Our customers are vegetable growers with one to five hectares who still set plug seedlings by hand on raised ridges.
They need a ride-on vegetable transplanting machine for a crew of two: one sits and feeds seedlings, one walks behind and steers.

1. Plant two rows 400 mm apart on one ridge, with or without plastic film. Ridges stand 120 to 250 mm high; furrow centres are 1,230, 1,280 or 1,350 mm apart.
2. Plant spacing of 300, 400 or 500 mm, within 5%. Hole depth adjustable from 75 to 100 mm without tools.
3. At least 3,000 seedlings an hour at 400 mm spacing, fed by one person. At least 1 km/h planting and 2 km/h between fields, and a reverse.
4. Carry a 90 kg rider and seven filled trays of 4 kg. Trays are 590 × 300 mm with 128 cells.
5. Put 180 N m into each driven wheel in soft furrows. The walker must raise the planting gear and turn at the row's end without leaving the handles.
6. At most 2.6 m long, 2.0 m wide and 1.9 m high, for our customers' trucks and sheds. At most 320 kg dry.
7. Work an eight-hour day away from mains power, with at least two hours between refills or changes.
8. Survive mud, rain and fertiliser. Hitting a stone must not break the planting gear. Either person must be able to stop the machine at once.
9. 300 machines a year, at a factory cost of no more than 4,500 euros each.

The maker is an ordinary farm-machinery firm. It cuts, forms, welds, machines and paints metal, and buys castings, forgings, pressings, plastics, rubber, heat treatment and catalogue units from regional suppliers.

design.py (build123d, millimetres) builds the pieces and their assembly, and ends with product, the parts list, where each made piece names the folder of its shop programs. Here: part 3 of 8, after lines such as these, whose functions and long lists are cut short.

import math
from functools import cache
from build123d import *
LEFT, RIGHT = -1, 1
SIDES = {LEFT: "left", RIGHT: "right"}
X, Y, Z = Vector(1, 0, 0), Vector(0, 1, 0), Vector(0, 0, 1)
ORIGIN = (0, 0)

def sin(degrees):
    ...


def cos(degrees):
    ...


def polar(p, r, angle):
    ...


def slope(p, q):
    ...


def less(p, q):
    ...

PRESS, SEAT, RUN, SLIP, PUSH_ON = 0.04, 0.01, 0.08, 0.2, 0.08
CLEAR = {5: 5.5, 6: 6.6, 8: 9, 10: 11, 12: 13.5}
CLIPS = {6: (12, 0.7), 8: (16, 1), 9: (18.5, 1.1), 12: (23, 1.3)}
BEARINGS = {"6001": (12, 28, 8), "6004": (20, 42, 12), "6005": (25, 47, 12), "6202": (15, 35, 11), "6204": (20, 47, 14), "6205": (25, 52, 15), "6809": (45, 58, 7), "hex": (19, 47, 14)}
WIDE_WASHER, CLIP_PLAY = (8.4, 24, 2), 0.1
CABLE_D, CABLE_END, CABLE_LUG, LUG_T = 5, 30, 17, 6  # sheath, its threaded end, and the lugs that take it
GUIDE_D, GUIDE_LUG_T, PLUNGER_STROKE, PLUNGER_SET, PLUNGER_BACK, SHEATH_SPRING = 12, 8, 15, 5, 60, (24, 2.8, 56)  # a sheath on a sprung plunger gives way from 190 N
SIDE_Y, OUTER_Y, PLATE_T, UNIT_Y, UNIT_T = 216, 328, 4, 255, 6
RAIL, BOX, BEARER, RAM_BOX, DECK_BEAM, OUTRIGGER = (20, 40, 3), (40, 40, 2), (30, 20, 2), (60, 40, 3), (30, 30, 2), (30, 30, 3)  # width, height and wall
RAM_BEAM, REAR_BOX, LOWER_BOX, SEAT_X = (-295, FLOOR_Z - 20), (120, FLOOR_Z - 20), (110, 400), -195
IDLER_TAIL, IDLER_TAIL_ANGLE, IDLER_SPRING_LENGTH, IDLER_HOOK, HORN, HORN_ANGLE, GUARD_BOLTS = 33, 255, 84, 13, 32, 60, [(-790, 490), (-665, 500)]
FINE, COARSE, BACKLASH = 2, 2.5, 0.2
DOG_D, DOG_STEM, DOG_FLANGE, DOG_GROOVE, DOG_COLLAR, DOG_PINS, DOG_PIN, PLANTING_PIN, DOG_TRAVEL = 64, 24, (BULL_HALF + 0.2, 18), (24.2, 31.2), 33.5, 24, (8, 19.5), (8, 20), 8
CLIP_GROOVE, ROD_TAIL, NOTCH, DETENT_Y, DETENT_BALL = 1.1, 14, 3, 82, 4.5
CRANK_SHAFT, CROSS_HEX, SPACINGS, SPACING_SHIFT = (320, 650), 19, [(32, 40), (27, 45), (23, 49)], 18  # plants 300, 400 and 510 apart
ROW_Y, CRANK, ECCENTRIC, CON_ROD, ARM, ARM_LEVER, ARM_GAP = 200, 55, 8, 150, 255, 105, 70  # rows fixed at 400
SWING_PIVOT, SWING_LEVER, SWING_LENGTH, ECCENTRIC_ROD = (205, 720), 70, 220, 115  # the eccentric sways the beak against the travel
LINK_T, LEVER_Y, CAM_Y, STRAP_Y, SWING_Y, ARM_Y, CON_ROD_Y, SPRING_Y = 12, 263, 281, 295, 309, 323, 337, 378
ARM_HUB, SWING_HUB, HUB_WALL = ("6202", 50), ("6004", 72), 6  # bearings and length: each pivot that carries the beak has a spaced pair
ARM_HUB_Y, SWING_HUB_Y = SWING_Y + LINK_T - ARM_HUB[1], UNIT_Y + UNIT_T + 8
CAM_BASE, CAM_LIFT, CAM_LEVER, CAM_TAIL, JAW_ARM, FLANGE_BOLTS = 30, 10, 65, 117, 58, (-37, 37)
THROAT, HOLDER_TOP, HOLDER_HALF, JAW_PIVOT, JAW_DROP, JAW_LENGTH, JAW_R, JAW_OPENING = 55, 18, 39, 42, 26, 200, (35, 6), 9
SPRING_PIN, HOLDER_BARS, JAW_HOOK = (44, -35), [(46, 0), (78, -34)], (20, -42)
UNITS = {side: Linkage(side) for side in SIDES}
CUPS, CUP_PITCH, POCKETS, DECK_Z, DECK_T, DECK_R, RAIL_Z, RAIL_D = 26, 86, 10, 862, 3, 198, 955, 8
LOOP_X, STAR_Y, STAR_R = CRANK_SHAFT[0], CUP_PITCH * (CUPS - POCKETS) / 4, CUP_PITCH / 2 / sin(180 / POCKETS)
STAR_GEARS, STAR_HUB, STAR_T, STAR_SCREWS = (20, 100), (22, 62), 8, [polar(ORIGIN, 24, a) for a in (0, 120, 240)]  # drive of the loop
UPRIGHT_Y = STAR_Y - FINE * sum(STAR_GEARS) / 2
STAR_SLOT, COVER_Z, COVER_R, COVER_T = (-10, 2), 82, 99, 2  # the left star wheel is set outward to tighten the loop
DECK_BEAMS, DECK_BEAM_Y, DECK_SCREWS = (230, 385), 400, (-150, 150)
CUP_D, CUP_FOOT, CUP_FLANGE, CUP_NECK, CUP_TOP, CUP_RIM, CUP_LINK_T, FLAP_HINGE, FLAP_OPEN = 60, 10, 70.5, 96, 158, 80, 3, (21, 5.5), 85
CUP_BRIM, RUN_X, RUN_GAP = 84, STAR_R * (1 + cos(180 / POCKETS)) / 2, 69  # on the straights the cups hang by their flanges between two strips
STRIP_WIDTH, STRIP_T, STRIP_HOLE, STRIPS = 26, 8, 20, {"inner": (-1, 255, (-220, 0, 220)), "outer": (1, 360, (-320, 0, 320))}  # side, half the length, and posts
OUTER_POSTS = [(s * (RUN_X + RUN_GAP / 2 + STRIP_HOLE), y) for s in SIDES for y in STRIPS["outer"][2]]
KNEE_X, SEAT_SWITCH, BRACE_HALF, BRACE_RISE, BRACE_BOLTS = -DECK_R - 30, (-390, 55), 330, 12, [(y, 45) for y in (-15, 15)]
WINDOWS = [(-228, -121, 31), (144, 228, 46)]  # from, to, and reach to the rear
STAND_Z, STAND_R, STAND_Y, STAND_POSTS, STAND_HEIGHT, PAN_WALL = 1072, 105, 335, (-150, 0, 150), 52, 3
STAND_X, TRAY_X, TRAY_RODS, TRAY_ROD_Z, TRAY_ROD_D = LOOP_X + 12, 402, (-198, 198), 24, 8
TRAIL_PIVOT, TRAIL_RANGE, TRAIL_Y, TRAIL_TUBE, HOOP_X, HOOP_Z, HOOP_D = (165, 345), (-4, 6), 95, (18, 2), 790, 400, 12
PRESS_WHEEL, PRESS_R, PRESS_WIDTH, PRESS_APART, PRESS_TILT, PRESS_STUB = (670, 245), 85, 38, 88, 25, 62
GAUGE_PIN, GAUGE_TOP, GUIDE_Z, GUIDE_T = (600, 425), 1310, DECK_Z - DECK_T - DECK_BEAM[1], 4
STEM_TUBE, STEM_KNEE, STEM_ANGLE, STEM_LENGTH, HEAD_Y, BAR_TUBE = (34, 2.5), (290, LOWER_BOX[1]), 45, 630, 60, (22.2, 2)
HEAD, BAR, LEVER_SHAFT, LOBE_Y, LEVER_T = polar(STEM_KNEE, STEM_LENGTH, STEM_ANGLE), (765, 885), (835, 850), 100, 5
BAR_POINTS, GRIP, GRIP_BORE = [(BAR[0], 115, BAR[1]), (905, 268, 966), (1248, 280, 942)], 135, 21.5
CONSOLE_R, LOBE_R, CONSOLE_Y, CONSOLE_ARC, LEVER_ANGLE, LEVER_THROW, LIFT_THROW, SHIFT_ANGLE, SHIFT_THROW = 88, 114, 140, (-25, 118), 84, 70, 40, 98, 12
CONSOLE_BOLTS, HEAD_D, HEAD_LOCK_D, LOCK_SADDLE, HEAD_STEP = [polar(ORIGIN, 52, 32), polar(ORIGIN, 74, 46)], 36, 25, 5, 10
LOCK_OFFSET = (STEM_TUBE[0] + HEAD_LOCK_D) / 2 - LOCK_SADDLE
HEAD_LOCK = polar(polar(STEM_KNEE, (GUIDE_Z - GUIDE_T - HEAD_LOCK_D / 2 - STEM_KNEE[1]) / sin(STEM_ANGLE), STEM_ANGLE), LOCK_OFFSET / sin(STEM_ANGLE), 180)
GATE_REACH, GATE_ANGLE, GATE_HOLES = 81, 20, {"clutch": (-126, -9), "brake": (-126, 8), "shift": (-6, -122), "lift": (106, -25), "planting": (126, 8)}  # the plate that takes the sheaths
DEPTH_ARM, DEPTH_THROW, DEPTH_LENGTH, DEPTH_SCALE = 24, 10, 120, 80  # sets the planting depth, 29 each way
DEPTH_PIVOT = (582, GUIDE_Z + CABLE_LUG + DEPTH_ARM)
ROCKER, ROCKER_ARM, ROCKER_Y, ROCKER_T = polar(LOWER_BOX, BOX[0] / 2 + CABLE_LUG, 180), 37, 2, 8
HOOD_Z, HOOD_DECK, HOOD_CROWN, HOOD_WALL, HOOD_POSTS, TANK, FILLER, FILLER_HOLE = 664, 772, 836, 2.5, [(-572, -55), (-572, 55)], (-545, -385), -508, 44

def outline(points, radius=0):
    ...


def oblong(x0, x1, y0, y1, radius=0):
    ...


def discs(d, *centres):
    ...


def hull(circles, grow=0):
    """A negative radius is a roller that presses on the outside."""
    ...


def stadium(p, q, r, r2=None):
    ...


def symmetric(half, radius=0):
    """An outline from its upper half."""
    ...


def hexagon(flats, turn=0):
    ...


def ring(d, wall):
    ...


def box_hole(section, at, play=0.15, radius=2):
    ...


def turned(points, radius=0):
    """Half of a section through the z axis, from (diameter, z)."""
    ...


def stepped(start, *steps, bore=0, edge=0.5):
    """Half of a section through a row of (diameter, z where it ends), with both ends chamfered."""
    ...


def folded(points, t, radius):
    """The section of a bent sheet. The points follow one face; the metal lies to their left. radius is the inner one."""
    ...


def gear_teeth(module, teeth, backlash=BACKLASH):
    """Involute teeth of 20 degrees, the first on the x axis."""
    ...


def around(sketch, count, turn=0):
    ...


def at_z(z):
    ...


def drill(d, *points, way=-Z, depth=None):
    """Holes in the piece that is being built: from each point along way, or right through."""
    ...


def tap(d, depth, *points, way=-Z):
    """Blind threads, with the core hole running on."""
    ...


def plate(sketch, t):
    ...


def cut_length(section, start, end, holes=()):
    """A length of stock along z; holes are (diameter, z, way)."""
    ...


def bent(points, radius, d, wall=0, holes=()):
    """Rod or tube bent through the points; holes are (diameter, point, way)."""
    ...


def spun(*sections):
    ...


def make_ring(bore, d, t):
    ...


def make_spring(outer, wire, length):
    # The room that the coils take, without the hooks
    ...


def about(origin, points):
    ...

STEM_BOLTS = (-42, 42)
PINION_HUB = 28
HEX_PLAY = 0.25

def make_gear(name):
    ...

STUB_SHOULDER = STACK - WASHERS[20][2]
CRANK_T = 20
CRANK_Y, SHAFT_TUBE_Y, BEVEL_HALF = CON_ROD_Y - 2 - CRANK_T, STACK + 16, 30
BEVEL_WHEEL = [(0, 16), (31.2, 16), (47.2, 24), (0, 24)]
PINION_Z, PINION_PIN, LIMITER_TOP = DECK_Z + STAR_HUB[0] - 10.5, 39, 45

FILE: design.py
def make_bevel_output():
    with BuildPart() as part:
        add(cut_length(discs(15), 20, PINION_Z - CRANK_SHAFT[1] + LIMITER_TOP, [(5, PINION_Z - CRANK_SHAFT[1] + PINION_PIN, Y)]))
        revolve(turned(BEVEL_WHEEL), Axis.Z)
    return part.part


CAM_CIRCLES, CAM_T = [(ORIGIN, CAM_BASE), *((polar(ORIGIN, CAM_BASE, a), CAM_LIFT) for a in (75, 94, 113, 132))], 8


def make_jaw_cam():
    """Its x axis lies along the crank. The jaws let go of the plug 15 above the bottom of the stroke, and shut before the top."""
    return plate(hull(CAM_CIRCLES) - hexagon(CROSS_HEX + HEX_PLAY), CAM_T)


def make_eccentric():
    """Its z axis is that of the strap's bearing."""
    with BuildPart() as part:
        revolve(stepped(0, (49, STRAP_Y + 5 - CAM_Y - CAM_T), (45 + SEAT, CRANK_Y - CAM_Y - CAM_T)), Axis.Z)
        extrude(Pos(-ECCENTRIC, 0) * hexagon(CROSS_HEX + HEX_PLAY), amount=40, mode=Mode.SUBTRACT)
    return part.part


def make_crank():
    with BuildPart() as part:
        extrude(stadium(ORIGIN, (CRANK, 0), 22, 14) - hexagon(CROSS_HEX + HEX_PLAY), amount=CRANK_T)
        drill(12, (CRANK, 0))
        drill(5.97, (0, 0, CRANK_T / 2), way=Y)
    return part.part


def link(seats, pins=(), web=11, size="6001", tail=None):
    """A link along x with bearing seats, open to its upper face, and reamed holes for pins."""
    _, d, width = BEARINGS[size]
    places = sorted([*seats, *pins])
    with BuildSketch() as shape:
        add(stadium((places[0], 0), (tail or places[-1], 0), web))
        add(discs(d + 14, *((x, 0) for x in seats)))
        for x in pins:
            add(discs(2 * web + 2, (x, 0)))
        fillet([v for v in shape.vertices() if abs(abs(v.Y) - web) < 1e-6 and abs(v.X - (tail or -1000)) > 1e-6], 10)
    with BuildPart() as part:
        extrude(shape.sketch, amount=LINK_T)
        drill(d - 2 * SEAT, *((x, 0, LINK_T) for x in seats), depth=width)
        drill(d - 4, *((x, 0) for x in seats))
        drill(12, *((x, 0) for x in pins))
        if tail:
            drill(5, (tail, 0))
    return part.part


def make_cam_lever():
    return link([0], [CAM_LEVER], tail=CAM_TAIL)


def make_eccentric_rod():
    return link([0], [ECCENTRIC_ROD], 12, "6809")


def hub_d(hub):
    return BEARINGS[hub[0]][1] + 2 * HUB_WALL


def make_link_hub(hub):
    """Its two seats are bored after it is welded in."""
    (_, d, width), length = BEARINGS[hub[0]], hub[1]
    with BuildPart() as part:
        revolve(stepped(0, (hub_d(hub), length), bore=d - 5), Axis.Z)
        drill(d - 2 * SEAT, ORIGIN, way=Z, depth=width)
        drill(d - 2 * SEAT, (0, 0, length), depth=width)
    return part.part


def make_swing_link():
    (_, d, width), end = BEARINGS["6001"], SWING_LENGTH + ARM_GAP
    with BuildPart() as part:
        extrude(symmetric([(-36, 36, 35), (20, 36, 60), (140, 20, 60), (SWING_LENGTH - 60, 20, 40), (SWING_LENGTH - 25, 31, 30), (end + 31, 31, 30)]), amount=LINK_T)
        drill(hub_d(SWING_HUB) + 0.3, ORIGIN)
        drill(hub_d(ARM_HUB) + 0.3, (SWING_LENGTH, 0), (end, 0))
        drill(d - 2 * SEAT, (SWING_LEVER, 0, LINK_T), depth=width)
        drill(d - 4, (SWING_LEVER, 0))
    return part.part


def make_con_rod():
    return link([0, CON_ROD])


ARM_PIN_D = BEARINGS[ARM_HUB[0]][0]


def make_upper_arm():
    return plate(stadium(ORIGIN, (ARM, 0), 16) - discs(ARM_PIN_D, ORIGIN, (ARM, 0)) - discs(12, (ARM_LEVER, 0)), LINK_T)


def make_lower_arm():
    return plate(stadium(ORIGIN, (ARM, 0), 14) - discs(ARM_PIN_D, ORIGIN, (ARM, 0)), LINK_T)


def make_arm_pin():
    """z = 0 is the inner end of its hub. It stands with its collar on the arm, and is welded from the outer side."""
    arm = ARM_Y - ARM_HUB_Y
    return spun(stepped(-5, (ARM_PIN_D - 0.1, -CLIPS[12][1] - CLIP_PLAY), (12, 0), (ARM_PIN_D + SEAT, ARM_HUB[1]), (21, arm), (ARM_PIN_D, arm + LINK_T + 3)))


PIN_COLLAR = 6
PIN_CLIP = PIN_COLLAR + BEARINGS["6001"][2]
CLIP_END = [(8, CLIP_GROOVE), (11.9, 4)]


def make_link_pin():
    """Knurled, and pressed in up to its collar at z = 0."""
    return spun(stepped(-8, (12 + PRESS, 0), (16, PIN_COLLAR), (12 + SEAT, PIN_CLIP), *((d, PIN_CLIP + z) for d, z in CLIP_END)))


def make_swing_stud():
    start = SWING_HUB_Y - UNIT_Y - UNIT_T
    end = start + SWING_HUB[1] - 0.3
    with BuildPart() as part:
        revolve(stepped(0, (50, start - 2), (26, start), (20 + SEAT, end)), Axis.Z)
        tap(12, 23, ORIGIN, way=Z)
        tap(8, 16, (0, 0, end))
    return part.part


def make_swing_spacer():
    """As long as the hub's shoulders lie apart, so the screw clamps the inner rings and loads no ball."""
    bore, _, width = BEARINGS[SWING_HUB[0]]
    return spun(stepped(width, (26, SWING_HUB[1] - width), bore=bore + 0.5))


HOLDER_PLATE_Y, HOLDER_T, HOLDER_BAR_D = SWING_Y + 4, 2.5, 14


def make_holder_plate():
    with BuildPart() as part:
        extrude(outline([(-30, 30, 29), (-30, -ARM_GAP - 30, 29), (18, -ARM_GAP - 30, 29), (96, -46), (96, -22), (54, 18), (12, 30, 29)], 14), amount=8)
        drill(hub_d(ARM_HUB) + 0.3, ORIGIN, (0, -ARM_GAP))
        drill(10, SPRING_PIN)
        drill(HOLDER_BAR_D + 0.3, *HOLDER_BARS)
    return part.part


def make_holder_bar():
    return cut_length(discs(HOLDER_BAR_D), 0, HOLDER_PLATE_Y + 6 - ROW_Y - HOLDER_HALF - HOLDER_T)


def make_spring_pin():
    end = SPRING_Y - HOLDER_PLATE_Y
    return spun(stepped(0, (10 + PRESS, 8), (13, end - 2), (8, end + 2), (13, end + 6)))


FUNNEL_NECK, HOLDER_FOOT, HOLDER_REACH = 58, -ARM_GAP - 14, JAW_PIVOT + 14


def make_holder():
    """Its z axis is the throat's; z = 0 is the height of the upper arm's pivot."""
    half = HOLDER_HALF + HOLDER_T
    with BuildPart() as part:
        extrude(Plane.YZ * folded([(half, HOLDER_FOOT), (half, HOLDER_TOP), (-half, HOLDER_TOP)], HOLDER_T, HOLDER_T), amount=HOLDER_REACH, both=True)
        drill(FUNNEL_NECK + 0.2, ORIGIN)
        drill(8.3, *((s * JAW_PIVOT, 0, -ARM_GAP) for s in SIDES), way=Y)
    return part.part


def make_holder_cheek():
    # The holder's second leg is welded on, as the brake can't fold so deep a channel
    return plate(oblong(-HOLDER_REACH, HOLDER_REACH, HOLDER_FOOT, HOLDER_TOP - HOLDER_T) - discs(8.3, *((s * JAW_PIVOT, -ARM_GAP) for s in SIDES)), HOLDER_T)


HOLDER_END_T, JAW_STOPS = 5, [(s * (HOLDER_HALF - 4), -30) for s in SIDES]


def make_holder_end():
    """Closes the holder at the rear. Its two bolts stand behind the rear yoke's arms, and keep a stone from forcing the jaws past shut."""
    half = HOLDER_HALF + HOLDER_T
    return plate(oblong(-half, half, -78, -22, 3) - discs(6, *JAW_STOPS), HOLDER_END_T)


JAW_PIN_HALF = HOLDER_HALF + HOLDER_T + 0.2


def clipped_pin(d, groove, half):
    """Bright bar with a groove for a clip at each end, that far from its middle."""
    outer = half + CLIPS[groove][1] + 0.1
    return spun(stepped(-half - 5, (d, -outer), (groove, -half), (d, half), (groove, outer), (d, half + 5)))


def make_jaw_pin():
    return clipped_pin(8, 6, JAW_PIN_HALF)


YOKE_T, YOKE_DEPTH, YOKE_HALF = 3, 50, HOLDER_HALF - 0.5
YOKE_WEB = JAW_PIVOT - JAW_R[0] - YOKE_T


def make_jaw_yoke():
    """Turns about the y axis; the throat lies toward +x. Its toothed ears keep the two jaws in step; the cable draws their upright arms together to open them."""
    half, web, teeth = YOKE_HALF, YOKE_WEB, JAW_PIVOT
    step = 360 / teeth
    with BuildPart() as part:
        extrude(at_z(-YOKE_DEPTH) * folded([(30, half), (web, half), (web, -half), (30, -half)], YOKE_T, YOKE_T), amount=26)
        for s in SIDES:
            sector = gear_teeth(FINE, teeth, 0.3) & outline([ORIGIN, polar(ORIGIN, 60, -1.5 * step), polar(ORIGIN, 60, 2.5 * step)])
            ear = Rot(0, 0, s * step / 4) * sector + outline([(-11, 11, 9), (-11, -11, 9), (14, -19, 0), (14, -YOKE_DEPTH, 0), (36, -YOKE_DEPTH, 3), (36, 11, 0)]) + stadium(ORIGIN, (0, JAW_ARM), 10.5, 7)
            extrude(Plane.XZ.offset(s * half) * ear, amount=-YOKE_T * s)
        drill(8.3, (0, 0, 0), way=Y)
        drill(4, (JAW_HOOK[0], 0, JAW_HOOK[1]), way=Y)
        drill(5, (0, 0, JAW_ARM), way=Y)
    return part.part


JAW_WALL = 1.2


def jaw_cone(inset, beyond=0):
    """The whole beak, solid, from its rim at z = 0 down to its tip."""
    lean = (JAW_R[0] - JAW_R[1]) / JAW_LENGTH
    d = lambda z: 2 * (JAW_R[0] + lean * z - inset * math.hypot(1, lean))
    return turned([(0, beyond), (d(beyond), beyond), (d(-JAW_LENGTH - beyond), -JAW_LENGTH - beyond), (0, -JAW_LENGTH - beyond)])


def make_jaw():
    with BuildPart() as part:
        revolve(jaw_cone(0) - jaw_cone(JAW_WALL, 1), Axis.Z)
        split(bisect_by=Plane.YZ.offset(-0.1), keep=Keep.BOTTOM)
    return part.part


def make_jaw_saddle():
    """Welded under the yoke, and drawn about the same pivot. The jaw lies in its seat and is welded to it from edge to edge"""
    r = JAW_R[0] - (JAW_R[0] - JAW_R[1]) * (YOKE_DEPTH - JAW_DROP) / JAW_LENGTH
    return plate(oblong(YOKE_WEB, JAW_PIVOT - 2, -YOKE_HALF, YOKE_HALF, 2) - discs(2 * r, (JAW_PIVOT, 0)), -YOKE_T)


FUNNEL_RIM, FUNNEL_HEIGHT, FUNNEL_DEPTH, FUNNEL_WALL = (65, 70), 137, 70, 2


def funnel_body(inset):
    """z = 0 is the shoulder that rests on the holder; the bead under it snaps through."""
    r = FUNNEL_NECK / 2
    with BuildPart() as part:
        if inset:
            revolve(turned([(0, 5), (2 * r + 6 - 2 * inset, 5), (2 * r - 2 * inset, 0), (2 * r - 2 - 2 * inset, -FUNNEL_DEPTH), (0, -FUNNEL_DEPTH)]), Axis.Z)
        else:
            bead = [(2 * r, -HOLDER_T - 0.1), (2 * r + 1, -HOLDER_T - 0.1), (2 * r + 1, -HOLDER_T - 0.6), (2 * r - 0.2, -HOLDER_T - 4)]
            revolve(turned([(0, 5), (2 * r + 6, 5), (2 * r + 5.8, 0), (2 * r, 0), *bead, (2 * r - 2, -FUNNEL_DEPTH), (0, -FUNNEL_DEPTH)]), Axis.Z)
        with BuildSketch(Plane.XY.offset(5)):
            Circle(r + 3 - inset)
        with BuildSketch(Plane.XY.offset(FUNNEL_HEIGHT)):
            Ellipse(FUNNEL_RIM[0] - inset, FUNNEL_RIM[1] - inset)
        loft(ruled=True)
    return part.part


def make_funnel():
    with BuildPart() as part:
        add(funnel_body(0))
        add(funnel_body(FUNNEL_WALL), mode=Mode.SUBTRACT)
    return part.part


SPRING_ANCHOR = (DECK_BEAMS[1], GUIDE_Z - 18)
BALANCE_SPRING, JAW_SPRING, DOG_SPRING, IDLER_SPRING = (32, 2.4), (18, 1.8), (32, 1.8), (14, 1.4)
BALANCE_COILS, BALANCE_FREE = 62, 200
JAW_COILS, JAW_FREE, JAW_SPRING_Y = 10, 34, YOKE_HALF + 0.1 + JAW_SPRING[0] / 2  # with half hooks


def balance_length(side):
    return math.dist(SPRING_ANCHOR, UNITS[side].on_holder(*SPRING_PIN)) - 14


def make_near_balance_spring():
    return make_spring(*BALANCE_SPRING, balance_length(LEFT))


def make_far_balance_spring():
    return make_spring(*BALANCE_SPRING, balance_length(RIGHT))


def make_jaw_spring():
    return make_spring(*JAW_SPRING, 2 * (JAW_PIVOT - JAW_HOOK[0]))


def make_idler_spring():
    return make_spring(*IDLER_SPRING, IDLER_SPRING_LENGTH)

def make_dog_spring():
    return make_spring(*DOG_SPRING, STUB_SHOULDER - DOG_COLLAR)


# ---------------------------------------------------------------- cup loop: z = 0 is the top of the deck

def star_slot(width):
    return stadium(*((0, v - STAR_Y) for v in STAR_SLOT), width / 2)


def make_deck():
    """Its x axis points to the rear, about the middle of the loop."""
    with BuildPart() as part:
        extrude(stadium((0, -STAR_Y), (0, STAR_Y), DECK_R), amount=-DECK_T)
        for start, end, reach in WINDOWS:
            extrude(oblong(STAR_R - 39, STAR_R + reach, start, end, 3), amount=-DECK_T, mode=Mode.SUBTRACT)
        for start, end in ((-290, -185), (-115, -35), (35, 115)):
            extrude(oblong(-68, 44, start, end, 15), amount=-DECK_T, mode=Mode.SUBTRACT)
        extrude(star_slot(CLEAR[10]), amount=-DECK_T, mode=Mode.SUBTRACT)
        drill(CLEAR[10], (0, STAR_Y))
        drill(20, (0, UPRIGHT_Y))
        drill(CLEAR[5], *OUTER_POSTS)
        drill(CLEAR[8], *((0, y) for y in STAND_POSTS))
        drill(5.3, *((x - LOOP_X, y) for x in DECK_BEAMS for y in DECK_SCREWS))
        drill(CLEAR[6], *((DECK_BEAMS[1] - LOOP_X, s * 18) for s in SIDES))
    return part.part


GUARD_R = DECK_R - RAIL_D / 2
GUARD_POINTS = [(GUARD_R, 1, 0), (GUARD_R, STAR_Y + GUARD_R, 0), (-GUARD_R, STAR_Y + GUARD_R, 0), (-GUARD_R, 1, 0)]
GUARD_RAIL = (GUARD_POINTS, GUARD_R, RAIL_D)


def make_guard_rail():
    return bent(*GUARD_RAIL)


def make_guard_post():
    return plate(oblong(-15, 15, -8, RAIL_Z - DECK_Z + 10, 4), 3)


def make_centre_post():
    """Joins the halves of the guard rail at the rear."""
    return plate(oblong(-30, 30, -8, RAIL_Z - DECK_Z + 10, 4) - discs(CLEAR[6], *BRACE_BOLTS), 3)


def make_brace_plate():
    return plate(oblong(-30, 30, 30, RAIL_Z - DECK_Z + BRACE_RISE + RAIL_D + 2, 4) - discs(CLEAR[6], *BRACE_BOLTS), 3)


def make_guard_brace():
    return cut_length(discs(RAIL_D), -BRACE_HALF, BRACE_HALF)


def make_cup_strip(name):
    """The cups' flanges ride on its edge at x = 0; its ends lead them in."""
    _, half, posts = STRIPS[name]
    return plate(symmetric([(0, half - 14, 20), (4, half), (10, half - 2), (STRIP_WIDTH, half - 20)], 3) - discs(CLEAR[5], *((STRIP_HOLE, y) for y in posts)), STRIP_T)


def make_strip_post():
    with BuildPart() as part:
        revolve(stepped(0, (10, CUP_FLANGE - STRIP_T)), Axis.Z)
        tap(5, 12, (0, 0, CUP_FLANGE - STRIP_T))
    return part.part


def make_outer_strip_post():
    """It stands under the guard rail, so it is screwed on from below."""
    return post(5, (10, CUP_FLANGE - STRIP_T))


def make_loop_cover():
    """Lies over the star wheels and their gears, close to the cups"""
    shape = stadium((0, -STAR_Y), (0, STAR_Y), COVER_R) - star_slot(CLEAR[6]) - discs(CLEAR[6], (0, STAR_Y)) - discs(16.5, *((0, y) for y in STAND_POSTS))
    return plate(shape, COVER_T)


def make_knee_guard():
    with BuildPart() as part:
        extrude(Plane.XZ * folded([(-DECK_R + 40, -DECK_T), (-DECK_R - 14, -DECK_T), (KNEE_X, 14), (KNEE_X, 88)][::-1], 2, 3).moved(Pos(0, -2)), amount=420, both=True)
        extrude(at_z(-10) * oblong(-DECK_R - 6, -DECK_R + 50, -20, 20), amount=12, mode=Mode.SUBTRACT)
        drill(14, *OUTER_POSTS)
        drill(16.2, (0, *SEAT_SWITCH), way=X)
    return part.part


def make_star_stud():
    low, high = STAR_HUB
    with BuildPart() as part:
        revolve(stepped(0, (38, 7), (21, low), (15 + SEAT, high + CLIP_PLAY), (12, high + CLIPS[12][1] + 2 * CLIP_PLAY), (14.9, COVER_Z)), Axis.Z)
        tap(10, 18, ORIGIN, way=Z)
        tap(6, 12, (0, 0, COVER_Z))
    return part.part


def make_star_hub():
    length = STAR_HUB[1] - STAR_HUB[0]
    with BuildPart() as part:
        revolve(stepped(0, (60, length), bore=29), Axis.Z)
        drill(35 - 2 * SEAT, ORIGIN, way=Z, depth=11)
        drill(35 - 2 * SEAT, (0, 0, length), depth=11)
        tap(5, 11, *STAR_SCREWS, way=Z)
        tap(5, 11, *((*p, length) for p in STAR_SCREWS))
    return part.part


def make_star_wheel():
    """Each pocket takes a cup, with some backlash ahead of it."""
    step = 360 / POCKETS
    with BuildPart() as part:
        extrude(discs(2 * STAR_R - 24), amount=STAR_T)
        for k in range(POCKETS):
            extrude(stadium(polar(ORIGIN, STAR_R, step * k), polar(ORIGIN, STAR_R, step * k + 2.3), CUP_D / 2 + 0.5), amount=STAR_T, mode=Mode.SUBTRACT)
        drill(30, ORIGIN)
        drill(CLEAR[5], *STAR_SCREWS)
        drill(44, *(polar(ORIGIN, 68, 72 * k) for k in range(5)))
    return part.part


def make_star_gear():
    with BuildPart() as part:
        add(make_gear("star gear"))
        drill(50, *(polar(ORIGIN, 62, 60 * k + 30) for k in range(6)))
        drill(30, ORIGIN)
        drill(CLEAR[5], *STAR_SCREWS)
    return part.part


def make_star_pinion():
    """It runs free on the upright shaft; its knurled hub is pressed into the cup limiter."""
    with BuildPart() as part:
        add(make_gear("star pinion"))
        drill(15.1, ORIGIN)
    return part.part


def make_cup_limiter():
    """It lets go at 145 N on the cups, and its balls find their seats again only a whole turn on, so the cups keep their timing"""
    with BuildPart() as part:
        revolve(stepped(13, (44, 33), (28, LIMITER_TOP), bore=15.05), Axis.Z)
        drill(PINION_HUB, ORIGIN, way=Z, depth=25)
        drill(5, (0, 0, PINION_PIN), way=Y)
    return part.part


CUP_LINKS = (CUP_FLANGE + 2.9, CUP_FLANGE + 3.1 + CUP_LINK_T)
CUP_SKIRT, FLAP_PIN, CUP_LUGS = CUP_LINKS[1] + CUP_LINK_T + 0.2, 3, (10, 13.5)
CUP_OUTSIDE = [(58.6, CUP_FOOT), (CUP_D, CUP_FLANGE), (CUP_BRIM - 4, CUP_FLANGE), (CUP_BRIM, CUP_FLANGE + 1.2), (CUP_BRIM - 0.1, CUP_FLANGE + 2.7), (CUP_D, CUP_FLANGE + 2.7), (59.75, 86), (58.7, 86.4), (58.7, 88.8), (59.7, 89), (59.5, CUP_NECK)]  # the flange's edge rides up on strips and star wheels
CUP_BORE = [(56.4, CUP_NECK), (54.6, CUP_FOOT)]


def cup_moulding():
    """Its x axis points to the next cup."""
    with BuildPart() as part:
        for s in SIDES:
            extrude(at_z(CUP_FOOT + 3.5) * oblong(FLAP_HINGE[0] - 4.5, 30, *sorted(s * y for y in CUP_LUGS)), amount=-CUP_FOOT - 2, taper=0.6)
        revolve(turned([(0, 0), (58.1, 0), (58.5, 2 * CUP_FOOT), (0, 2 * CUP_FOOT)]), Axis.Z, mode=Mode.INTERSECT)
        revolve(turned(CUP_OUTSIDE + CUP_BORE), Axis.Z)
        extrude(at_z(CUP_FLANGE + 2) * oblong(-CUP_D / 2 - 2, -CUP_D / 2 + 1, -1.2, 1.2), amount=CUP_SKIRT - CUP_FLANGE - 2.2, taper=0.6)  # key for the link
    return part.part


def make_cup():
    with BuildPart() as part:
        add(cup_moulding())
        drill(FLAP_PIN - 0.1, (FLAP_HINGE[0], 0, FLAP_HINGE[1]), way=Y)
    return part.part


TOP_OUTSIDE = [(63.2, CUP_SKIRT), (64, 100), (69.5, 135, 60), (CUP_RIM, CUP_TOP)]
TOP_BORE = [(CUP_RIM - 3.1, CUP_TOP), (66.5, 135, 60), (61, 100), (60, 88.9), (58.8, 88.6), (58.8, 86.7), (60, 86), (60.2, CUP_SKIRT)]


def make_cup_top():
    return spun(turned(TOP_OUTSIDE + TOP_BORE))


def make_cup_link():
    """Keyed on its own cup at the origin; the next cup turns in the other eye."""
    eye, swing = (CUP_PITCH, 0), discs(CUP_D + 5, (CUP_PITCH, 0)) & outline([(CUP_PITCH, 0), polar((CUP_PITCH, 0), 50, 174), polar((CUP_PITCH, 0), 50, 223)])
    shape = stadium(ORIGIN, eye, 37) - discs(CUP_D + 0.45) - discs(CUP_D + 0.5, eye) - swing - oblong(-CUP_D / 2 - 2.2, 0, -1.3, 1.3)
    for s in SIDES:
        shape -= discs(26, (CUP_PITCH / 2, s * 37))
    return plate(shape, CUP_LINK_T)


FLAP_T, FLAP_CURL, EAR_RUNNER, EAR_TIP, EAR_RAMP = 1, 1.7, (35, 42), -23.5, 30
FLAP_Z = FLAP_HINGE[1] + FLAP_CURL


def flap_plate():
    x, z = FLAP_HINGE
    neck = CUP_LUGS[0] - 0.3
    with BuildPart() as part:
        extrude(at_z(FLAP_Z) * ((discs(56) & oblong(-24, x - 7.5, -30, 30)) + oblong(0, x, -neck, neck)), amount=FLAP_T)
        curl = ring(2 * (FLAP_CURL + FLAP_T), FLAP_T) - oblong(-5, 0, 0, 5)
        extrude(Plane.XZ * Pos(x, z) * curl, amount=neck, both=True)
    return part.part


def make_tail_flap():
    """Its runner trails in the middle, so it falls at the first, narrow window."""
    drop = FLAP_Z - 0.05
    with BuildPart() as part:
        add(flap_plate())
        extrude(Plane.XZ * folded([(-27 - drop * cos(40) / sin(40), 0.05), (-27, FLAP_Z), (-20, FLAP_Z)], FLAP_T, 1), amount=8, both=True)
    return part.part


def make_ear_flap():
    """Its runner stands out at the side, so it passes the narrow window and falls at the wide one. It is a ramp from the plate down to the deck, so the window's end shuts the flap without a step."""
    (inner, outer), knee = EAR_RUNNER, EAR_TIP + (FLAP_Z - 0.05) * cos(EAR_RAMP) / sin(EAR_RAMP)
    with BuildPart() as part:
        add(flap_plate())
        extrude(at_z(FLAP_Z) * outline([(knee + 2, 0), (knee + 2, -outer), (knee + 9, -outer, 4), (12, -24), (12, 0)]), amount=FLAP_T)
        extrude(Plane.XZ.offset(inner) * folded([(EAR_TIP, 0.05), (knee, FLAP_Z), (knee + 4, FLAP_Z)], FLAP_T, 1), amount=outer - inner)
    return part.part


def cup_bend(place):
    """The angle between a cup's link and the link before it, that many pitches round the loop from the right star wheel's rear pocket."""
    place = (place + 1) % (CUPS / 2) - 1
    return 360 / POCKETS * min(max(min(place + 0.5, POCKETS / 2 + 0.5 - place), 0), 1)


def cup_places():
    at, way, places = (LOOP_X + STAR_R, STAR_Y), 90, []
    for k in range(CUPS):
        way += cup_bend(k)
        places.append((at, way))
        at = polar(at, CUP_PITCH, way)
    return places


def post(thread, *steps):
    with BuildPart() as part:
        revolve(stepped(0, *steps), Axis.Z)
        tap(thread, max(2 * thread + 3, 15), ORIGIN, way=Z)
        tap(thread, max(2 * thread + 3, 15), (0, 0, steps[-1][1]))
    return part.part


def make_stand_post():
    """The loop's cover rests on its shoulder. The stand's formed floor comes out 0.1 thicker than drawn."""
    return post(8, (20, COVER_Z), (16, STAND_Z - DECK_Z - 0.1))


PAN_DRAFT = 6


def pan_body(plan, height, inset, beyond=0):
    """A formed pan, solid; plan gives its outline, grown by so much, at the height of its floor."""
    grow = inset * (sin(PAN_DRAFT) - 1) / cos(PAN_DRAFT)
    with BuildPart() as part:
        extrude(at_z(height + beyond) * plan(grow + (height + beyond - inset) * sin(PAN_DRAFT) / cos(PAN_DRAFT)), amount=inset - height - beyond, taper=PAN_DRAFT)
        fillet(part.edges().group_by(Axis.Z)[0], 10 - inset)
    return part.part


def stand_plan(grow):
    return stadium((0, -STAND_Y), (0, STAND_Y), STAND_R + grow)


STAND_STEP, PAN_THINNING = (300, 20), 0.4  # forming draws the wall thinner than the floor


def make_tray_stand():
    """The tray lies back over its lowered rear wall, and leaves the rider's row of cups open."""
    with BuildPart() as part:
        add(pan_body(lambda grow: stand_plan(grow - PAN_THINNING), STAND_HEIGHT, 0))
        add(pan_body(stand_plan, STAND_HEIGHT, PAN_WALL), mode=Mode.SUBTRACT)
        extrude(at_z(STAND_HEIGHT) * oblong(0, 150, -STAND_STEP[0], STAND_STEP[0]), amount=-STAND_STEP[1], mode=Mode.SUBTRACT)
        drill(CLEAR[8], *((LOOP_X - STAND_X, y) for y in STAND_POSTS))
        drill(TRAY_ROD_D - 0.1, *((0, y, TRAY_ROD_Z) for y in TRAY_RODS), way=X)
    return part.part


TRAY_CLIPS = (-STAND_R - 4.5, -STAND_R + 1.5)


def make_tray_rod():
    grooves = [step for z in TRAY_CLIPS for step in ((TRAY_ROD_D, z), (6, z + CLIPS[6][1] + CLIP_PLAY))]
    return spun(stepped(TRAY_CLIPS[0] - 4, *grooves, (TRAY_ROD_D, STAND_R + 65)))


def make_seedling_tray():
    """The usual tray of 590 x 300 with 128 cells."""
    with BuildPart() as part:
        extrude(at_z(38) * oblong(-150, 150, -295, 295, 10), amount=2)
        with GridLocations(36, 36, 8, 16):
            add(Solid.make_cone(11, 16, 38))
            add(Solid.make_cone(10, 15.2, 39, Plane.XY.offset(1)), mode=Mode.SUBTRACT)
    return part.part


# ---------------------------------------------------------------- press wheels and ridge sensor

TRAIL_HUB, SENSOR_HALF = (20, 3.5), 78


def make_trail_shaft():
    return clipped_pin(12, 9, UNIT_Y + UNIT_T + 0.3)


def make_trail_hub():
    return cut_length(ring(*TRAIL_HUB), 0, UNIT_Y - SENSOR_HALF - 1)


def make_sensor_hub():
    return cut_length(ring(*TRAIL_HUB), -SENSOR_HALF, SENSOR_HALF)


TRAIL_KNEE = less((420, HOOP_Z), TRAIL_PIVOT)
TRAIL_POINTS = [(u, 0, v) for u, v in (polar(ORIGIN, TRAIL_HUB[0] / 2, slope(ORIGIN, TRAIL_KNEE)), TRAIL_KNEE, less((HOOP_X - HOOP_D / 2, HOOP_Z), TRAIL_PIVOT))]
TRAIL_ARM = (TRAIL_POINTS, 60, *TRAIL_TUBE)


def make_trail_arm():
    return bent(*TRAIL_ARM)


def on_stub(side, out):
    """A point of a press wheel's axis, about the middle between the pair."""
    return 0, side * (PRESS_APART + out * cos(PRESS_TILT)), -out * sin(PRESS_TILT)


def hoop_side(side):
    _, y, z = on_stub(side, PRESS_STUB)
    return [on_stub(side, -32), (0, y, z), (HOOP_X - PRESS_WHEEL[0], y, z), (HOOP_X - PRESS_WHEEL[0], y, HOOP_Z - PRESS_WHEEL[1])]


PRESS_HOOP, PRESS_HUB = (hoop_side(LEFT) + hoop_side(RIGHT)[::-1], 22, HOOP_D), 23


def make_press_hoop():
    return bent(*PRESS_HOOP)


def make_scraper():
    """About the wheel's axis, which is z."""
    with BuildPart() as part:
        extrude(Plane.XZ * folded([(-14, PRESS_HUB + 0.3), (PRESS_R + 7, PRESS_HUB + 0.3), (PRESS_R + 7, -PRESS_HUB)], 2.5, 3), amount=26, both=True)
        extrude(outline([(-14, -12), (60, -26), (120, -26), (120, 26), (60, 26), (-14, 12)]), amount=40, both=True, mode=Mode.INTERSECT)
        drill(HOOP_D + 0.3, ORIGIN)
    return part.part


def make_press_wheel():
    with BuildPart() as part:
        revolve(turned([(HOOP_D + 0.4, -PRESS_HUB), (22, -PRESS_HUB), (24, -1.5), (108, -1.5), (108, -17), (118, -17), (118, 17), (108, 17), (108, 1.5), (24, 1.5), (22, PRESS_HUB), (HOOP_D + 0.4, PRESS_HUB)]), Axis.Z)
        for k in range(8):
            extrude(Rot(0, 0, 45 * k) * oblong(10, 55, -1.2, 1.2), amount=14, both=True)
            for s in SIDES:
                extrude(Rot(0, 0, 45 * k) * Pos(30, 0) * Rot(0, 0, s * 42) * oblong(0, 31, -1, 1), amount=12, both=True)
    return part.part


def make_press_tyre():
    half = PRESS_WIDTH / 2
    return spun(turned([(118, -17), (140, -half - 1, 20), (2 * PRESS_R, 2 - half, 9), (2 * PRESS_R, half - 2, 9), (140, half + 1, 20), (118, 17)]))


def make_push_cap(d):
    return spun(turned([(d - PUSH_ON, 0), (2 * d, 0), (2 * d, 5, 2), (d, 10.5), (0, 11), (0, 10), (d - PUSH_ON, 9.5)]))


def make_weight_seat():
    return make_ring(10.3, 44, 4)


def make_weight_post():
    return cut_length(discs(10), 0, 110, [(3, 100, Y)])


def make_weight():
    return spun(stepped(0, (50, 58), bore=10.5, edge=1.5))


def make_gauge_lug():
    drop = GAUGE_PIN[1] - HOOP_Z - TRAIL_TUBE[0] / 2
    return plate(outline([(-18, -drop), (18, -drop), (10, 11, 8), (-10, 11, 8)]) - discs(6.3), PLATE_T)


GAUGE_Y = TRAIL_Y + 11.5
GAUGE_ROD = ([(0, -22.5, 0), (0, 0, 0), (0, 0, GAUGE_TOP - GAUGE_PIN[1])], 9, 6)


def make_gauge_rod():
    return bent(*GAUGE_ROD)


def make_gauge_tip():
    """z = 0 is the rod's end."""
    return spun(turned([(6 - PUSH_ON, -26), (9, -26), (9, 4, 3), (0, 4), (0, 0), (6 - PUSH_ON, 0)]))


SKID_SLOPE, SENSOR_THROW, FINGER, FINGER_HOLE, SKID_LENGTH, SKID_T = -50, 15, 55, 23, 227, 5  # its heel lies level with the press wheels
FINGER_ANGLES = [math.degrees(math.asin((LOWER_BOX[1] - half - TRAIL_PIVOT[1] - 5) / FINGER)) - SENSOR_THROW for half in (BOX[1] / 2, STEM_TUBE[0] / 2)]


SKID_START = polar(polar(ORIGIN, TRAIL_HUB[0] / 2 + SKID_T, SKID_SLOPE - 90), -8, SKID_SLOPE)
SKID_RAMP = Plane((SKID_START[0], 0, SKID_START[1]), x_dir=(cos(SKID_SLOPE), 0, sin(SKID_SLOPE)), z_dir=(-sin(SKID_SLOPE), 0, cos(SKID_SLOPE)))


def make_sensor_skid():
    """Runs between the rows; its weight gives 70 N at the cable, against the 20 to 30 N of the height spool's spring, so the wire is always taut."""
    knee = polar(SKID_START, SKID_LENGTH, SKID_SLOPE)
    heel = polar(knee, 45, 0)
    with BuildPart() as part:
        extrude(Plane.XZ * folded([SKID_START, knee, heel, polar(heel, 32, 25)], SKID_T, 8), amount=SENSOR_HALF - 8, both=True)
        extrude(SKID_RAMP * oblong(-5, 26, -4, 4), amount=2 * SKID_T, both=True, mode=Mode.SUBTRACT)
    return part.part


def make_sensor_finger():
    """Its tips meet the lower box and the handle stem at the ends of the sensor's swing. Each millimetre of its cable is 7 of depth."""
    fore, aft = FINGER_ANGLES
    shape = stadium(ORIGIN, polar(ORIGIN, FINGER, 180 - fore), 15, 5) + stadium(ORIGIN, polar(ORIGIN, FINGER, aft), 15, 5) + stadium(ORIGIN, (0, FINGER_HOLE), 14, 7)
    return plate(shape - discs(TRAIL_HUB[0] + 0.3) - discs(5, (0, FINGER_HOLE)), PLATE_T)


# ---------------------------------------------------------------- handle and console

STEM_ROOT = (LOWER_BOX[0] + BOX[0] / 2, LOWER_BOX[1])
STEM_POINTS = [(u, 0, v) for u, v in about(STEM_ROOT, [polar(STEM_ROOT, 1, 0), STEM_KNEE, polar(HEAD, -8, STEM_ANGLE)])]
STEM = (STEM_POINTS, 110, *STEM_TUBE)


def make_stem():
    """Its end is coped to the head, and welded all round."""
    with BuildPart() as part:
        add(bent(*STEM))
        extrude(Plane.XZ * discs(HEAD_D, less(HEAD, STEM_ROOT)), amount=HEAD_Y, both=True, mode=Mode.SUBTRACT)
    return part.part


def make_stem_flange():
    return plate(oblong(-60, 60, -24, 24, 8) - discs(STEM_TUBE[0] + 0.4) - discs(CLEAR[10], *((y, 0) for y in STEM_BOLTS)), 8)


def make_stem_stay():
    """Drawn about its bolts under the rear deck beam; it also guides the gauge rods."""
    guide, half = GAUGE_PIN[0] - DECK_BEAMS[1], STEM_TUBE[0] / 2
    stem = STEM_KNEE[0] + (GUIDE_Z - GUIDE_T / 2 - STEM_KNEE[1]) * cos(STEM_ANGLE) / sin(STEM_ANGLE) - DECK_BEAMS[1]
    side = [(-14, 30, 5), (guide - 18, 30, 8), (guide - 18, GAUGE_Y + 16, 8), (guide + 18, GAUGE_Y + 16, 8), (guide + 18, 30, 8), (stem + 8, 30, 5), (stem + 8, half + 0.1), (stem - 28, half + 0.1, 4)]
    shape = symmetric(side) - discs(CLEAR[6], (0, -18), (0, 18))
    for s in SIDES:
        shape -= stadium((guide - 0.6, s * GAUGE_Y), (guide + 0.6, s * GAUGE_Y), 3.4)
    return plate(shape, GUIDE_T)


def make_depth_quadrant():
    """Drawn about the lever's pivot, with x upward. Each tick of its scale is 7 of depth."""
    ticks = [polar(ORIGIN, DEPTH_SCALE - 1.2 * (k == 0), DEPTH_THROW * t / 4 + 0.8 * k) for t in range(-4, 5) for k in (-1, 0, 1)]
    foot = GUIDE_Z - DEPTH_PIVOT[1]
    return plate(outline([(foot, 22), (foot, -22), (*polar(ORIGIN, DEPTH_SCALE, -20), 4), *ticks, (*polar(ORIGIN, DEPTH_SCALE, 20), 4)]) - discs(10.3), PLATE_T)


def make_depth_lever():
    """Its wire holds the depth rocker against the pull of the height spool's spring. The corners of its foot are the stops."""
    foot = (DEPTH_PIVOT[1] - GUIDE_Z - 20 * sin(DEPTH_THROW)) / cos(DEPTH_THROW)
    return plate(symmetric([(-foot, 20), (8, 14, 10), (28, LEVER_HALF, 20), (DEPTH_LENGTH, LEVER_HALF)]) - discs(10.2), LEVER_T)


def make_depth_rocker():
    """x points upward. Its foot carries the sheath of the sensor's cable, so setting it shifts the height spool against the sensor."""
    shape = symmetric([(-ROCKER_ARM - 12, 7, 3), (0, 14, 40), (ROCKER_ARM + 8, 7, 6)])
    return plate(shape - discs(GUIDE_D + SLIP) - discs(5, (ROCKER_ARM, 0)), ROCKER_T)


def make_stem_head():
    return spun(stepped(-HEAD_Y, (HEAD_D, HEAD_Y), bore=10.5))


def make_bar_cheek():
    """Drawn about the head's bolt. A pin through one of three holes in its tail sets the height of the grips."""
    shaft, bar, lock = less(LEVER_SHAFT, HEAD), less(BAR, HEAD), less(HEAD_LOCK, HEAD)
    bolts, holes = [(shaft[0] + u, shaft[1] + v) for u, v in CONSOLE_BOLTS], [polar(ORIGIN, math.hypot(*lock), slope(ORIGIN, lock) + k * HEAD_STEP) for k in (-1, 0, 1)]
    tail = [(holes[0][0] - 18, holes[0][1] + 8), (holes[2][0] - 4, holes[2][1] - 17)]
    shape = outline([*tail, (-10, -25, 30), (118, -16), (bolts[1][0] + 10, bolts[0][1] - 6), (bolts[1][0] + 10, bolts[1][1] + 9), (bolts[1][0] - 25, bolts[1][1] + 9), (bar[0] + 30, bar[1] + 12), (-6, bar[1] + 12)], 10)
    return plate(shape - stadium(bar, polar(bar, 30, 90), BAR_TUBE[0] / 2 + 0.1) - discs(10.3, ORIGIN, shaft) - discs(CLEAR[5], *bolts) - discs(8.2, *holes), PLATE_T)


def make_head_lock():
    """The stem lies along x in its saddle."""
    with BuildPart() as part:
        revolve(stepped(0.2 - HEAD_Y, (HEAD_LOCK_D, HEAD_Y - 0.2), bore=8.2), Axis.Z)
        drill(STEM_TUBE[0], (0, -LOCK_OFFSET, 0), way=X)
    return part.part


def make_head_pin():
    return clipped_pin(8, 6, HEAD_Y + PLATE_T + 0.3)


def make_cable_gate():
    """Its x axis points to the right; the cheeks stand in its slots."""
    shape = outline([(-140, 20), (-113, 20), (-113, 8, 3), (113, 8, 3), (113, 20), (140, 20), (140, -8), (120, -40), (18, -40), (12, -136), (-24, -136), (-30, -40), (-140, -24)], 6)
    for s in SIDES:
        shape -= oblong(*sorted((s * (HEAD_Y - 0.15), s * (HEAD_Y + PLATE_T + 0.15))), -6, 20)
    return plate(shape - discs(CLEAR[8], *GATE_HOLES.values()), LUG_T)


HANDLEBAR = ([(x - BAR[0], s * y, z - BAR[1]) for s in SIDES for x, y, z in BAR_POINTS[::s]], 50, *BAR_TUBE)


def make_handlebar():
    return bent(*HANDLEBAR)


def make_star_knob():
    with BuildPart() as part:
        extrude(discs(22), amount=16)
        extrude(at_z(14) * (discs(50) - discs(16, *(polar(ORIGIN, 29, 60 * k) for k in range(6)))), amount=14)
        drill(10, ORIGIN, way=Z, depth=20)
    return part.part


SWITCH_ANGLE, LEVER_HALF, CONSOLE_WALL, CONSOLE_DRAFT, CONSOLE_HUB, BEAD_R, CHOKE_Y = 50, 6, 2.5, 0.7, 30, LOBE_R + 1.5, 42
PANEL = Plane((0, 0, 0), z_dir=(cos(SWITCH_ANGLE), 0, sin(SWITCH_ANGLE)), x_dir=Y)  # the mould opens along the switch


def console_skin(inset):
    side = [(CONSOLE_HUB, CONSOLE_Y - inset), (LOBE_R - inset, CONSOLE_Y - 6 - inset, 18 - inset), (LOBE_R - inset, 70 + inset, 16 - inset), (CONSOLE_R - inset, 62 + inset, 3 + inset)]
    return side + [(r, -y, *e) for r, y, *e in side[::-1]]


def swept(section, start, end):
    return revolve(Rot(0, -start, 0) * section, Axis((0, 0, 0), -Y), end - start)


def lever_slot(y, radius, start, end):
    """Its ends are the lever's stops."""
    lean = sin(CONSOLE_DRAFT)
    edges = [polar(ORIGIN, r, a + k * math.degrees(math.asin(LEVER_HALF / r)) - SWITCH_ANGLE) for r in (radius - CONSOLE_WALL, radius) for a, k in ((start, -1), (end, 1))]
    return PANEL * oblong(y - 5, y + 5, min(v - h * lean for h, v in edges) - 0.1, max(v + h * lean for h, v in edges) + 0.1)


def rib_face(r, k):
    """The inner (k = -1) or outer face of a rib of the console, at that radius."""
    return HEAD_Y + PLATE_T + 2 + k * (2 + (r - 82) * 0.01)


def console_moulding():
    """About the levers' shaft, which is the y axis."""
    with BuildPart() as part:
        swept(outline(console_skin(0) + console_skin(CONSOLE_WALL)[::-1]), *CONSOLE_ARC)
        apron = oblong(-150, 150, 6, 130) + stadium((-LOBE_Y - 1, 10), (-LOBE_Y - 1, -9), 40, 39) + stadium((LOBE_Y + 1, 10), (LOBE_Y + 1, -9), 40, 39)
        extrude(Plane.YZ * apron, amount=150, both=True, mode=Mode.INTERSECT)
        for s in SIDES:
            rib = [(r, s * rib_face(r, k)) for r, k in ((38, -1), (CONSOLE_R - 0.5, -1), (CONSOLE_R + 13, 1), (38, 1))]
            swept(outline(rib), 20, 56)  # ribs for the bolts
            with BuildPart():  # bead round the lever's slot
                swept(oblong(LOBE_R - 1, BEAD_R, s * LOBE_Y - 12, s * LOBE_Y + 12), SWITCH_ANGLE - 50, SWITCH_ANGLE + 50)
                extrude(PANEL * stadium((s * LOBE_Y, -72), (s * LOBE_Y, 72), 11), amount=120, taper=CONSOLE_DRAFT, mode=Mode.INTERSECT)
        for slot in (lever_slot(-LOBE_Y, BEAD_R, LEVER_ANGLE - LEVER_THROW, LEVER_ANGLE), lever_slot(LOBE_Y, BEAD_R, LEVER_ANGLE - LIFT_THROW, LEVER_ANGLE),
                     lever_slot(0, CONSOLE_R, SHIFT_ANGLE - SHIFT_THROW, SHIFT_ANGLE + SHIFT_THROW)):
            extrude(slot, amount=120, taper=CONSOLE_DRAFT, mode=Mode.SUBTRACT)
        extrude(PANEL.offset(CONSOLE_R - 2) * oblong(-26, 26, -17, 17, 5), amount=3, taper=5)
        extrude(PANEL.offset(CONSOLE_R - 2) * discs(20, (-CHOKE_Y, 0)), amount=3, taper=5)
        drill(16.2, PANEL.z_dir * 70, way=PANEL.z_dir, depth=30)
        drill(10.2, PANEL.z_dir * 70 - Y * CHOKE_Y, way=PANEL.z_dir, depth=30)
    return part.part


def make_console():
    with BuildPart() as part:
        add(console_moulding())
        for s in SIDES:
            drill(14, *((u, s * 120, v) for u, v in CONSOLE_BOLTS), way=Y * s, depth=30)  # for the socket spanner
        drill(CLEAR[5], *((u, -HEAD_Y - 10, v) for u, v in CONSOLE_BOLTS), way=Y, depth=2 * HEAD_Y + 20)
    return part.part


LEVER_LENGTH, SHIFT_CRANK = 145, polar((112, 0), 62, 40)
CLUTCH_EYE, BRAKE_EYE, LIFT_EYE, PLANTING_EYE, SHIFT_EYE = (88, -49), (50, -6), (25, 206), (50, -10), (125, 180)  # radius and angle of the holes for the cables


def lever(points, *eyes):
    """Each eye is (radius, angle, diameter)."""
    shape = folded([(u, v - LEVER_HALF) for u, v in points], 2 * LEVER_HALF, 10)
    for radius, angle, d in eyes:
        shape += stadium(ORIGIN, polar(ORIGIN, radius, angle), 15, d + 3)
    for radius, angle, d in eyes:
        shape -= discs(d, polar(ORIGIN, radius, angle))
    return plate(shape - discs(10.2), LEVER_T)


def make_clutch_lever():
    """Forward, the belt's wire is taut and its pin lies past dead centre. Pulled back, that wire is slack, and the brake's is taut and past dead centre."""
    return lever([ORIGIN, (LEVER_LENGTH, 0)], (*CLUTCH_EYE, 10.2), (*BRAKE_EYE, 10.2))


PIN_WIRE = -GATE_HOLES["clutch"][0] - LOBE_Y + LEVER_T / 2


def make_clutch_pin():
    """Long enough for the wires to pass the end of the levers' shaft."""
    return spun(stepped(0, (10, PIN_WIRE - 2), (7, PIN_WIRE + 2), (10, PIN_WIRE + 5)))


def make_lift_lever():
    """Forward, the machine plants and follows the ridge. Half way back, the planter runs on to its stop and the lift is locked; right back, the body rises for as long as the lever is held."""
    return lever([ORIGIN, (LEVER_LENGTH, 0)], (*LIFT_EYE, 5), (*PLANTING_EYE, 10.2))


def make_shift_lever():
    return lever([ORIGIN, (112, 0), SHIFT_CRANK, polar(SHIFT_CRANK, 36, 0)], (*SHIFT_EYE, 5))


def make_outer_spacer():
    return cut_length(ring(16, 2.5), 0, LOBE_Y - LEVER_T / 2 - HEAD_Y - PLATE_T)


def make_inner_spacer():
    return cut_length(ring(16, 2.5), 0, HEAD_Y - LEVER_T / 2 - 0.6)


def make_lever_knob(ball=False):
    with BuildPart() as part:
        revolve(turned([(0, 0), (16, 0), (17, 26), (32, 42, 10), (26, 56, 8), (0, 56)] if ball else [(0, 0), (16, 0), (22, 54, 4), (0, 54)]), Axis.Z)
        extrude(box_hole((2 * LEVER_HALF, LEVER_T), ORIGIN, -PUSH_ON / 2, 0), amount=20, mode=Mode.SUBTRACT)
    return part.part


def make_stop_switch(panel):
    return spun(turned([(0, -22), (15, -22), (15, -panel - 3), (17, -panel - 0.2), (16, -panel - 0.1), (16, 0), (24, 0), (24, 5), (19, 5), (19, 13, 2), (0, 13)]))


def make_choke_knob():
    return spun(turned([(0, -22), (9, -22), (9, -7), (11, -3.9), (10, -3.8), (10, 0), (16, 0), (16, 3), (7, 3), (7, 13), (18, 16), (18, 21, 2), (0, 21)]))


def make_grip():
    """Its z axis runs along the bar, whose tip is at z = 0."""
    ribs = [p for k in range(9) for p in ((31, 14 - GRIP + 13 * k), (33, 17 - GRIP + 13 * k), (33, 23 - GRIP + 13 * k))]
    with BuildPart() as part:
        revolve(turned([(GRIP_BORE, -GRIP), (36, -GRIP), (36, 6 - GRIP), *ribs, (33, 4, 3), (0, 4), (0, 0), (GRIP_BORE, 0)]), Axis.Z)
        extrude(at_z(14 - GRIP) * around(oblong(15, 18, -1, 1), 8, 22.5), amount=GRIP - 20, mode=Mode.SUBTRACT)
    return part.part


GRIP_PIVOT, GRIP_THROW, GRIP_HOOK = (40, -GRIP - 14), 26, (17.5, -4)  # the hook draws the wire 8


def make_grip_bracket():
    """x points down from the bar."""
    with BuildPart() as part:
        extrude(at_z(-GRIP - 26) * ((discs(32) + oblong(0, 54, -9, 9, 3)) - discs(BAR_TUBE[0])), amount=24)
        extrude(at_z(-GRIP - 26) * oblong(22, 60, -4.2, 4.2), amount=24, mode=Mode.SUBTRACT)
        drill(6.1, (GRIP_PIVOT[0], 0, GRIP_PIVOT[1]), way=Y)
    return part.part


def make_grip_lever():
    x, z = GRIP_PIVOT
    with BuildPart() as part:
        extrude(Plane.XZ * outline([(x - 9, z - 10), (x + 31, z - 14), (x + 29, z + 2), (x + 14, z + 40, 20), (x + 34, z + 100, 40), (x + 60, z + 138), (x + 52, z + 142), (x + 24, z + 103, 40), (x - 6, z + 30, 20)], 3), amount=4, both=True)
        extrude(Plane.XZ * discs(6, GRIP_PIVOT), amount=9, both=True)
    return part.part


THUMB_AT, THUMB_THROW = -255, 25  # throttle on the right, levelling on the left


def make_thumb_bracket():
    """z points up from the bar, which runs along x."""
    edge = lambda r, s: polar(polar(ORIGIN, r, s * THUMB_THROW), 4.05, s * (THUMB_THROW + 90))
    with BuildPart() as part:
        extrude(Plane.YZ * discs(30), amount=10, both=True)
        extrude(at_z(12) * discs(36), amount=15)
        drill(BAR_TUBE[0], ORIGIN, way=X)
        extrude(at_z(18) * (discs(16.4) + outline([edge(0, -1), edge(30, -1), edge(30, 1), edge(0, 1)])), amount=5, mode=Mode.SUBTRACT)
        drill(6.1, (0, 0, 27), depth=12)
    return part.part


def make_thumb_lever():
    with BuildPart() as part:
        extrude(at_z(18.1) * (discs(16) + oblong(0, 50, -4, 4) + discs(16, (52, 0))), amount=4.8)
        extrude(at_z(15.2) * discs(6), amount=11.8)
    return part.part


# ---------------------------------------------------------------- floor, hood, seat and racks

TANK_BOLTS, FUEL_HOSE = [(sum(TANK) / 2, s * 70) for s in SIDES], (-592, -25, 676)
BULKHEAD_X, GROMMET = HOOD_POSTS[0][0] - 21, (9, 18, 24)  # bore, hole and rim
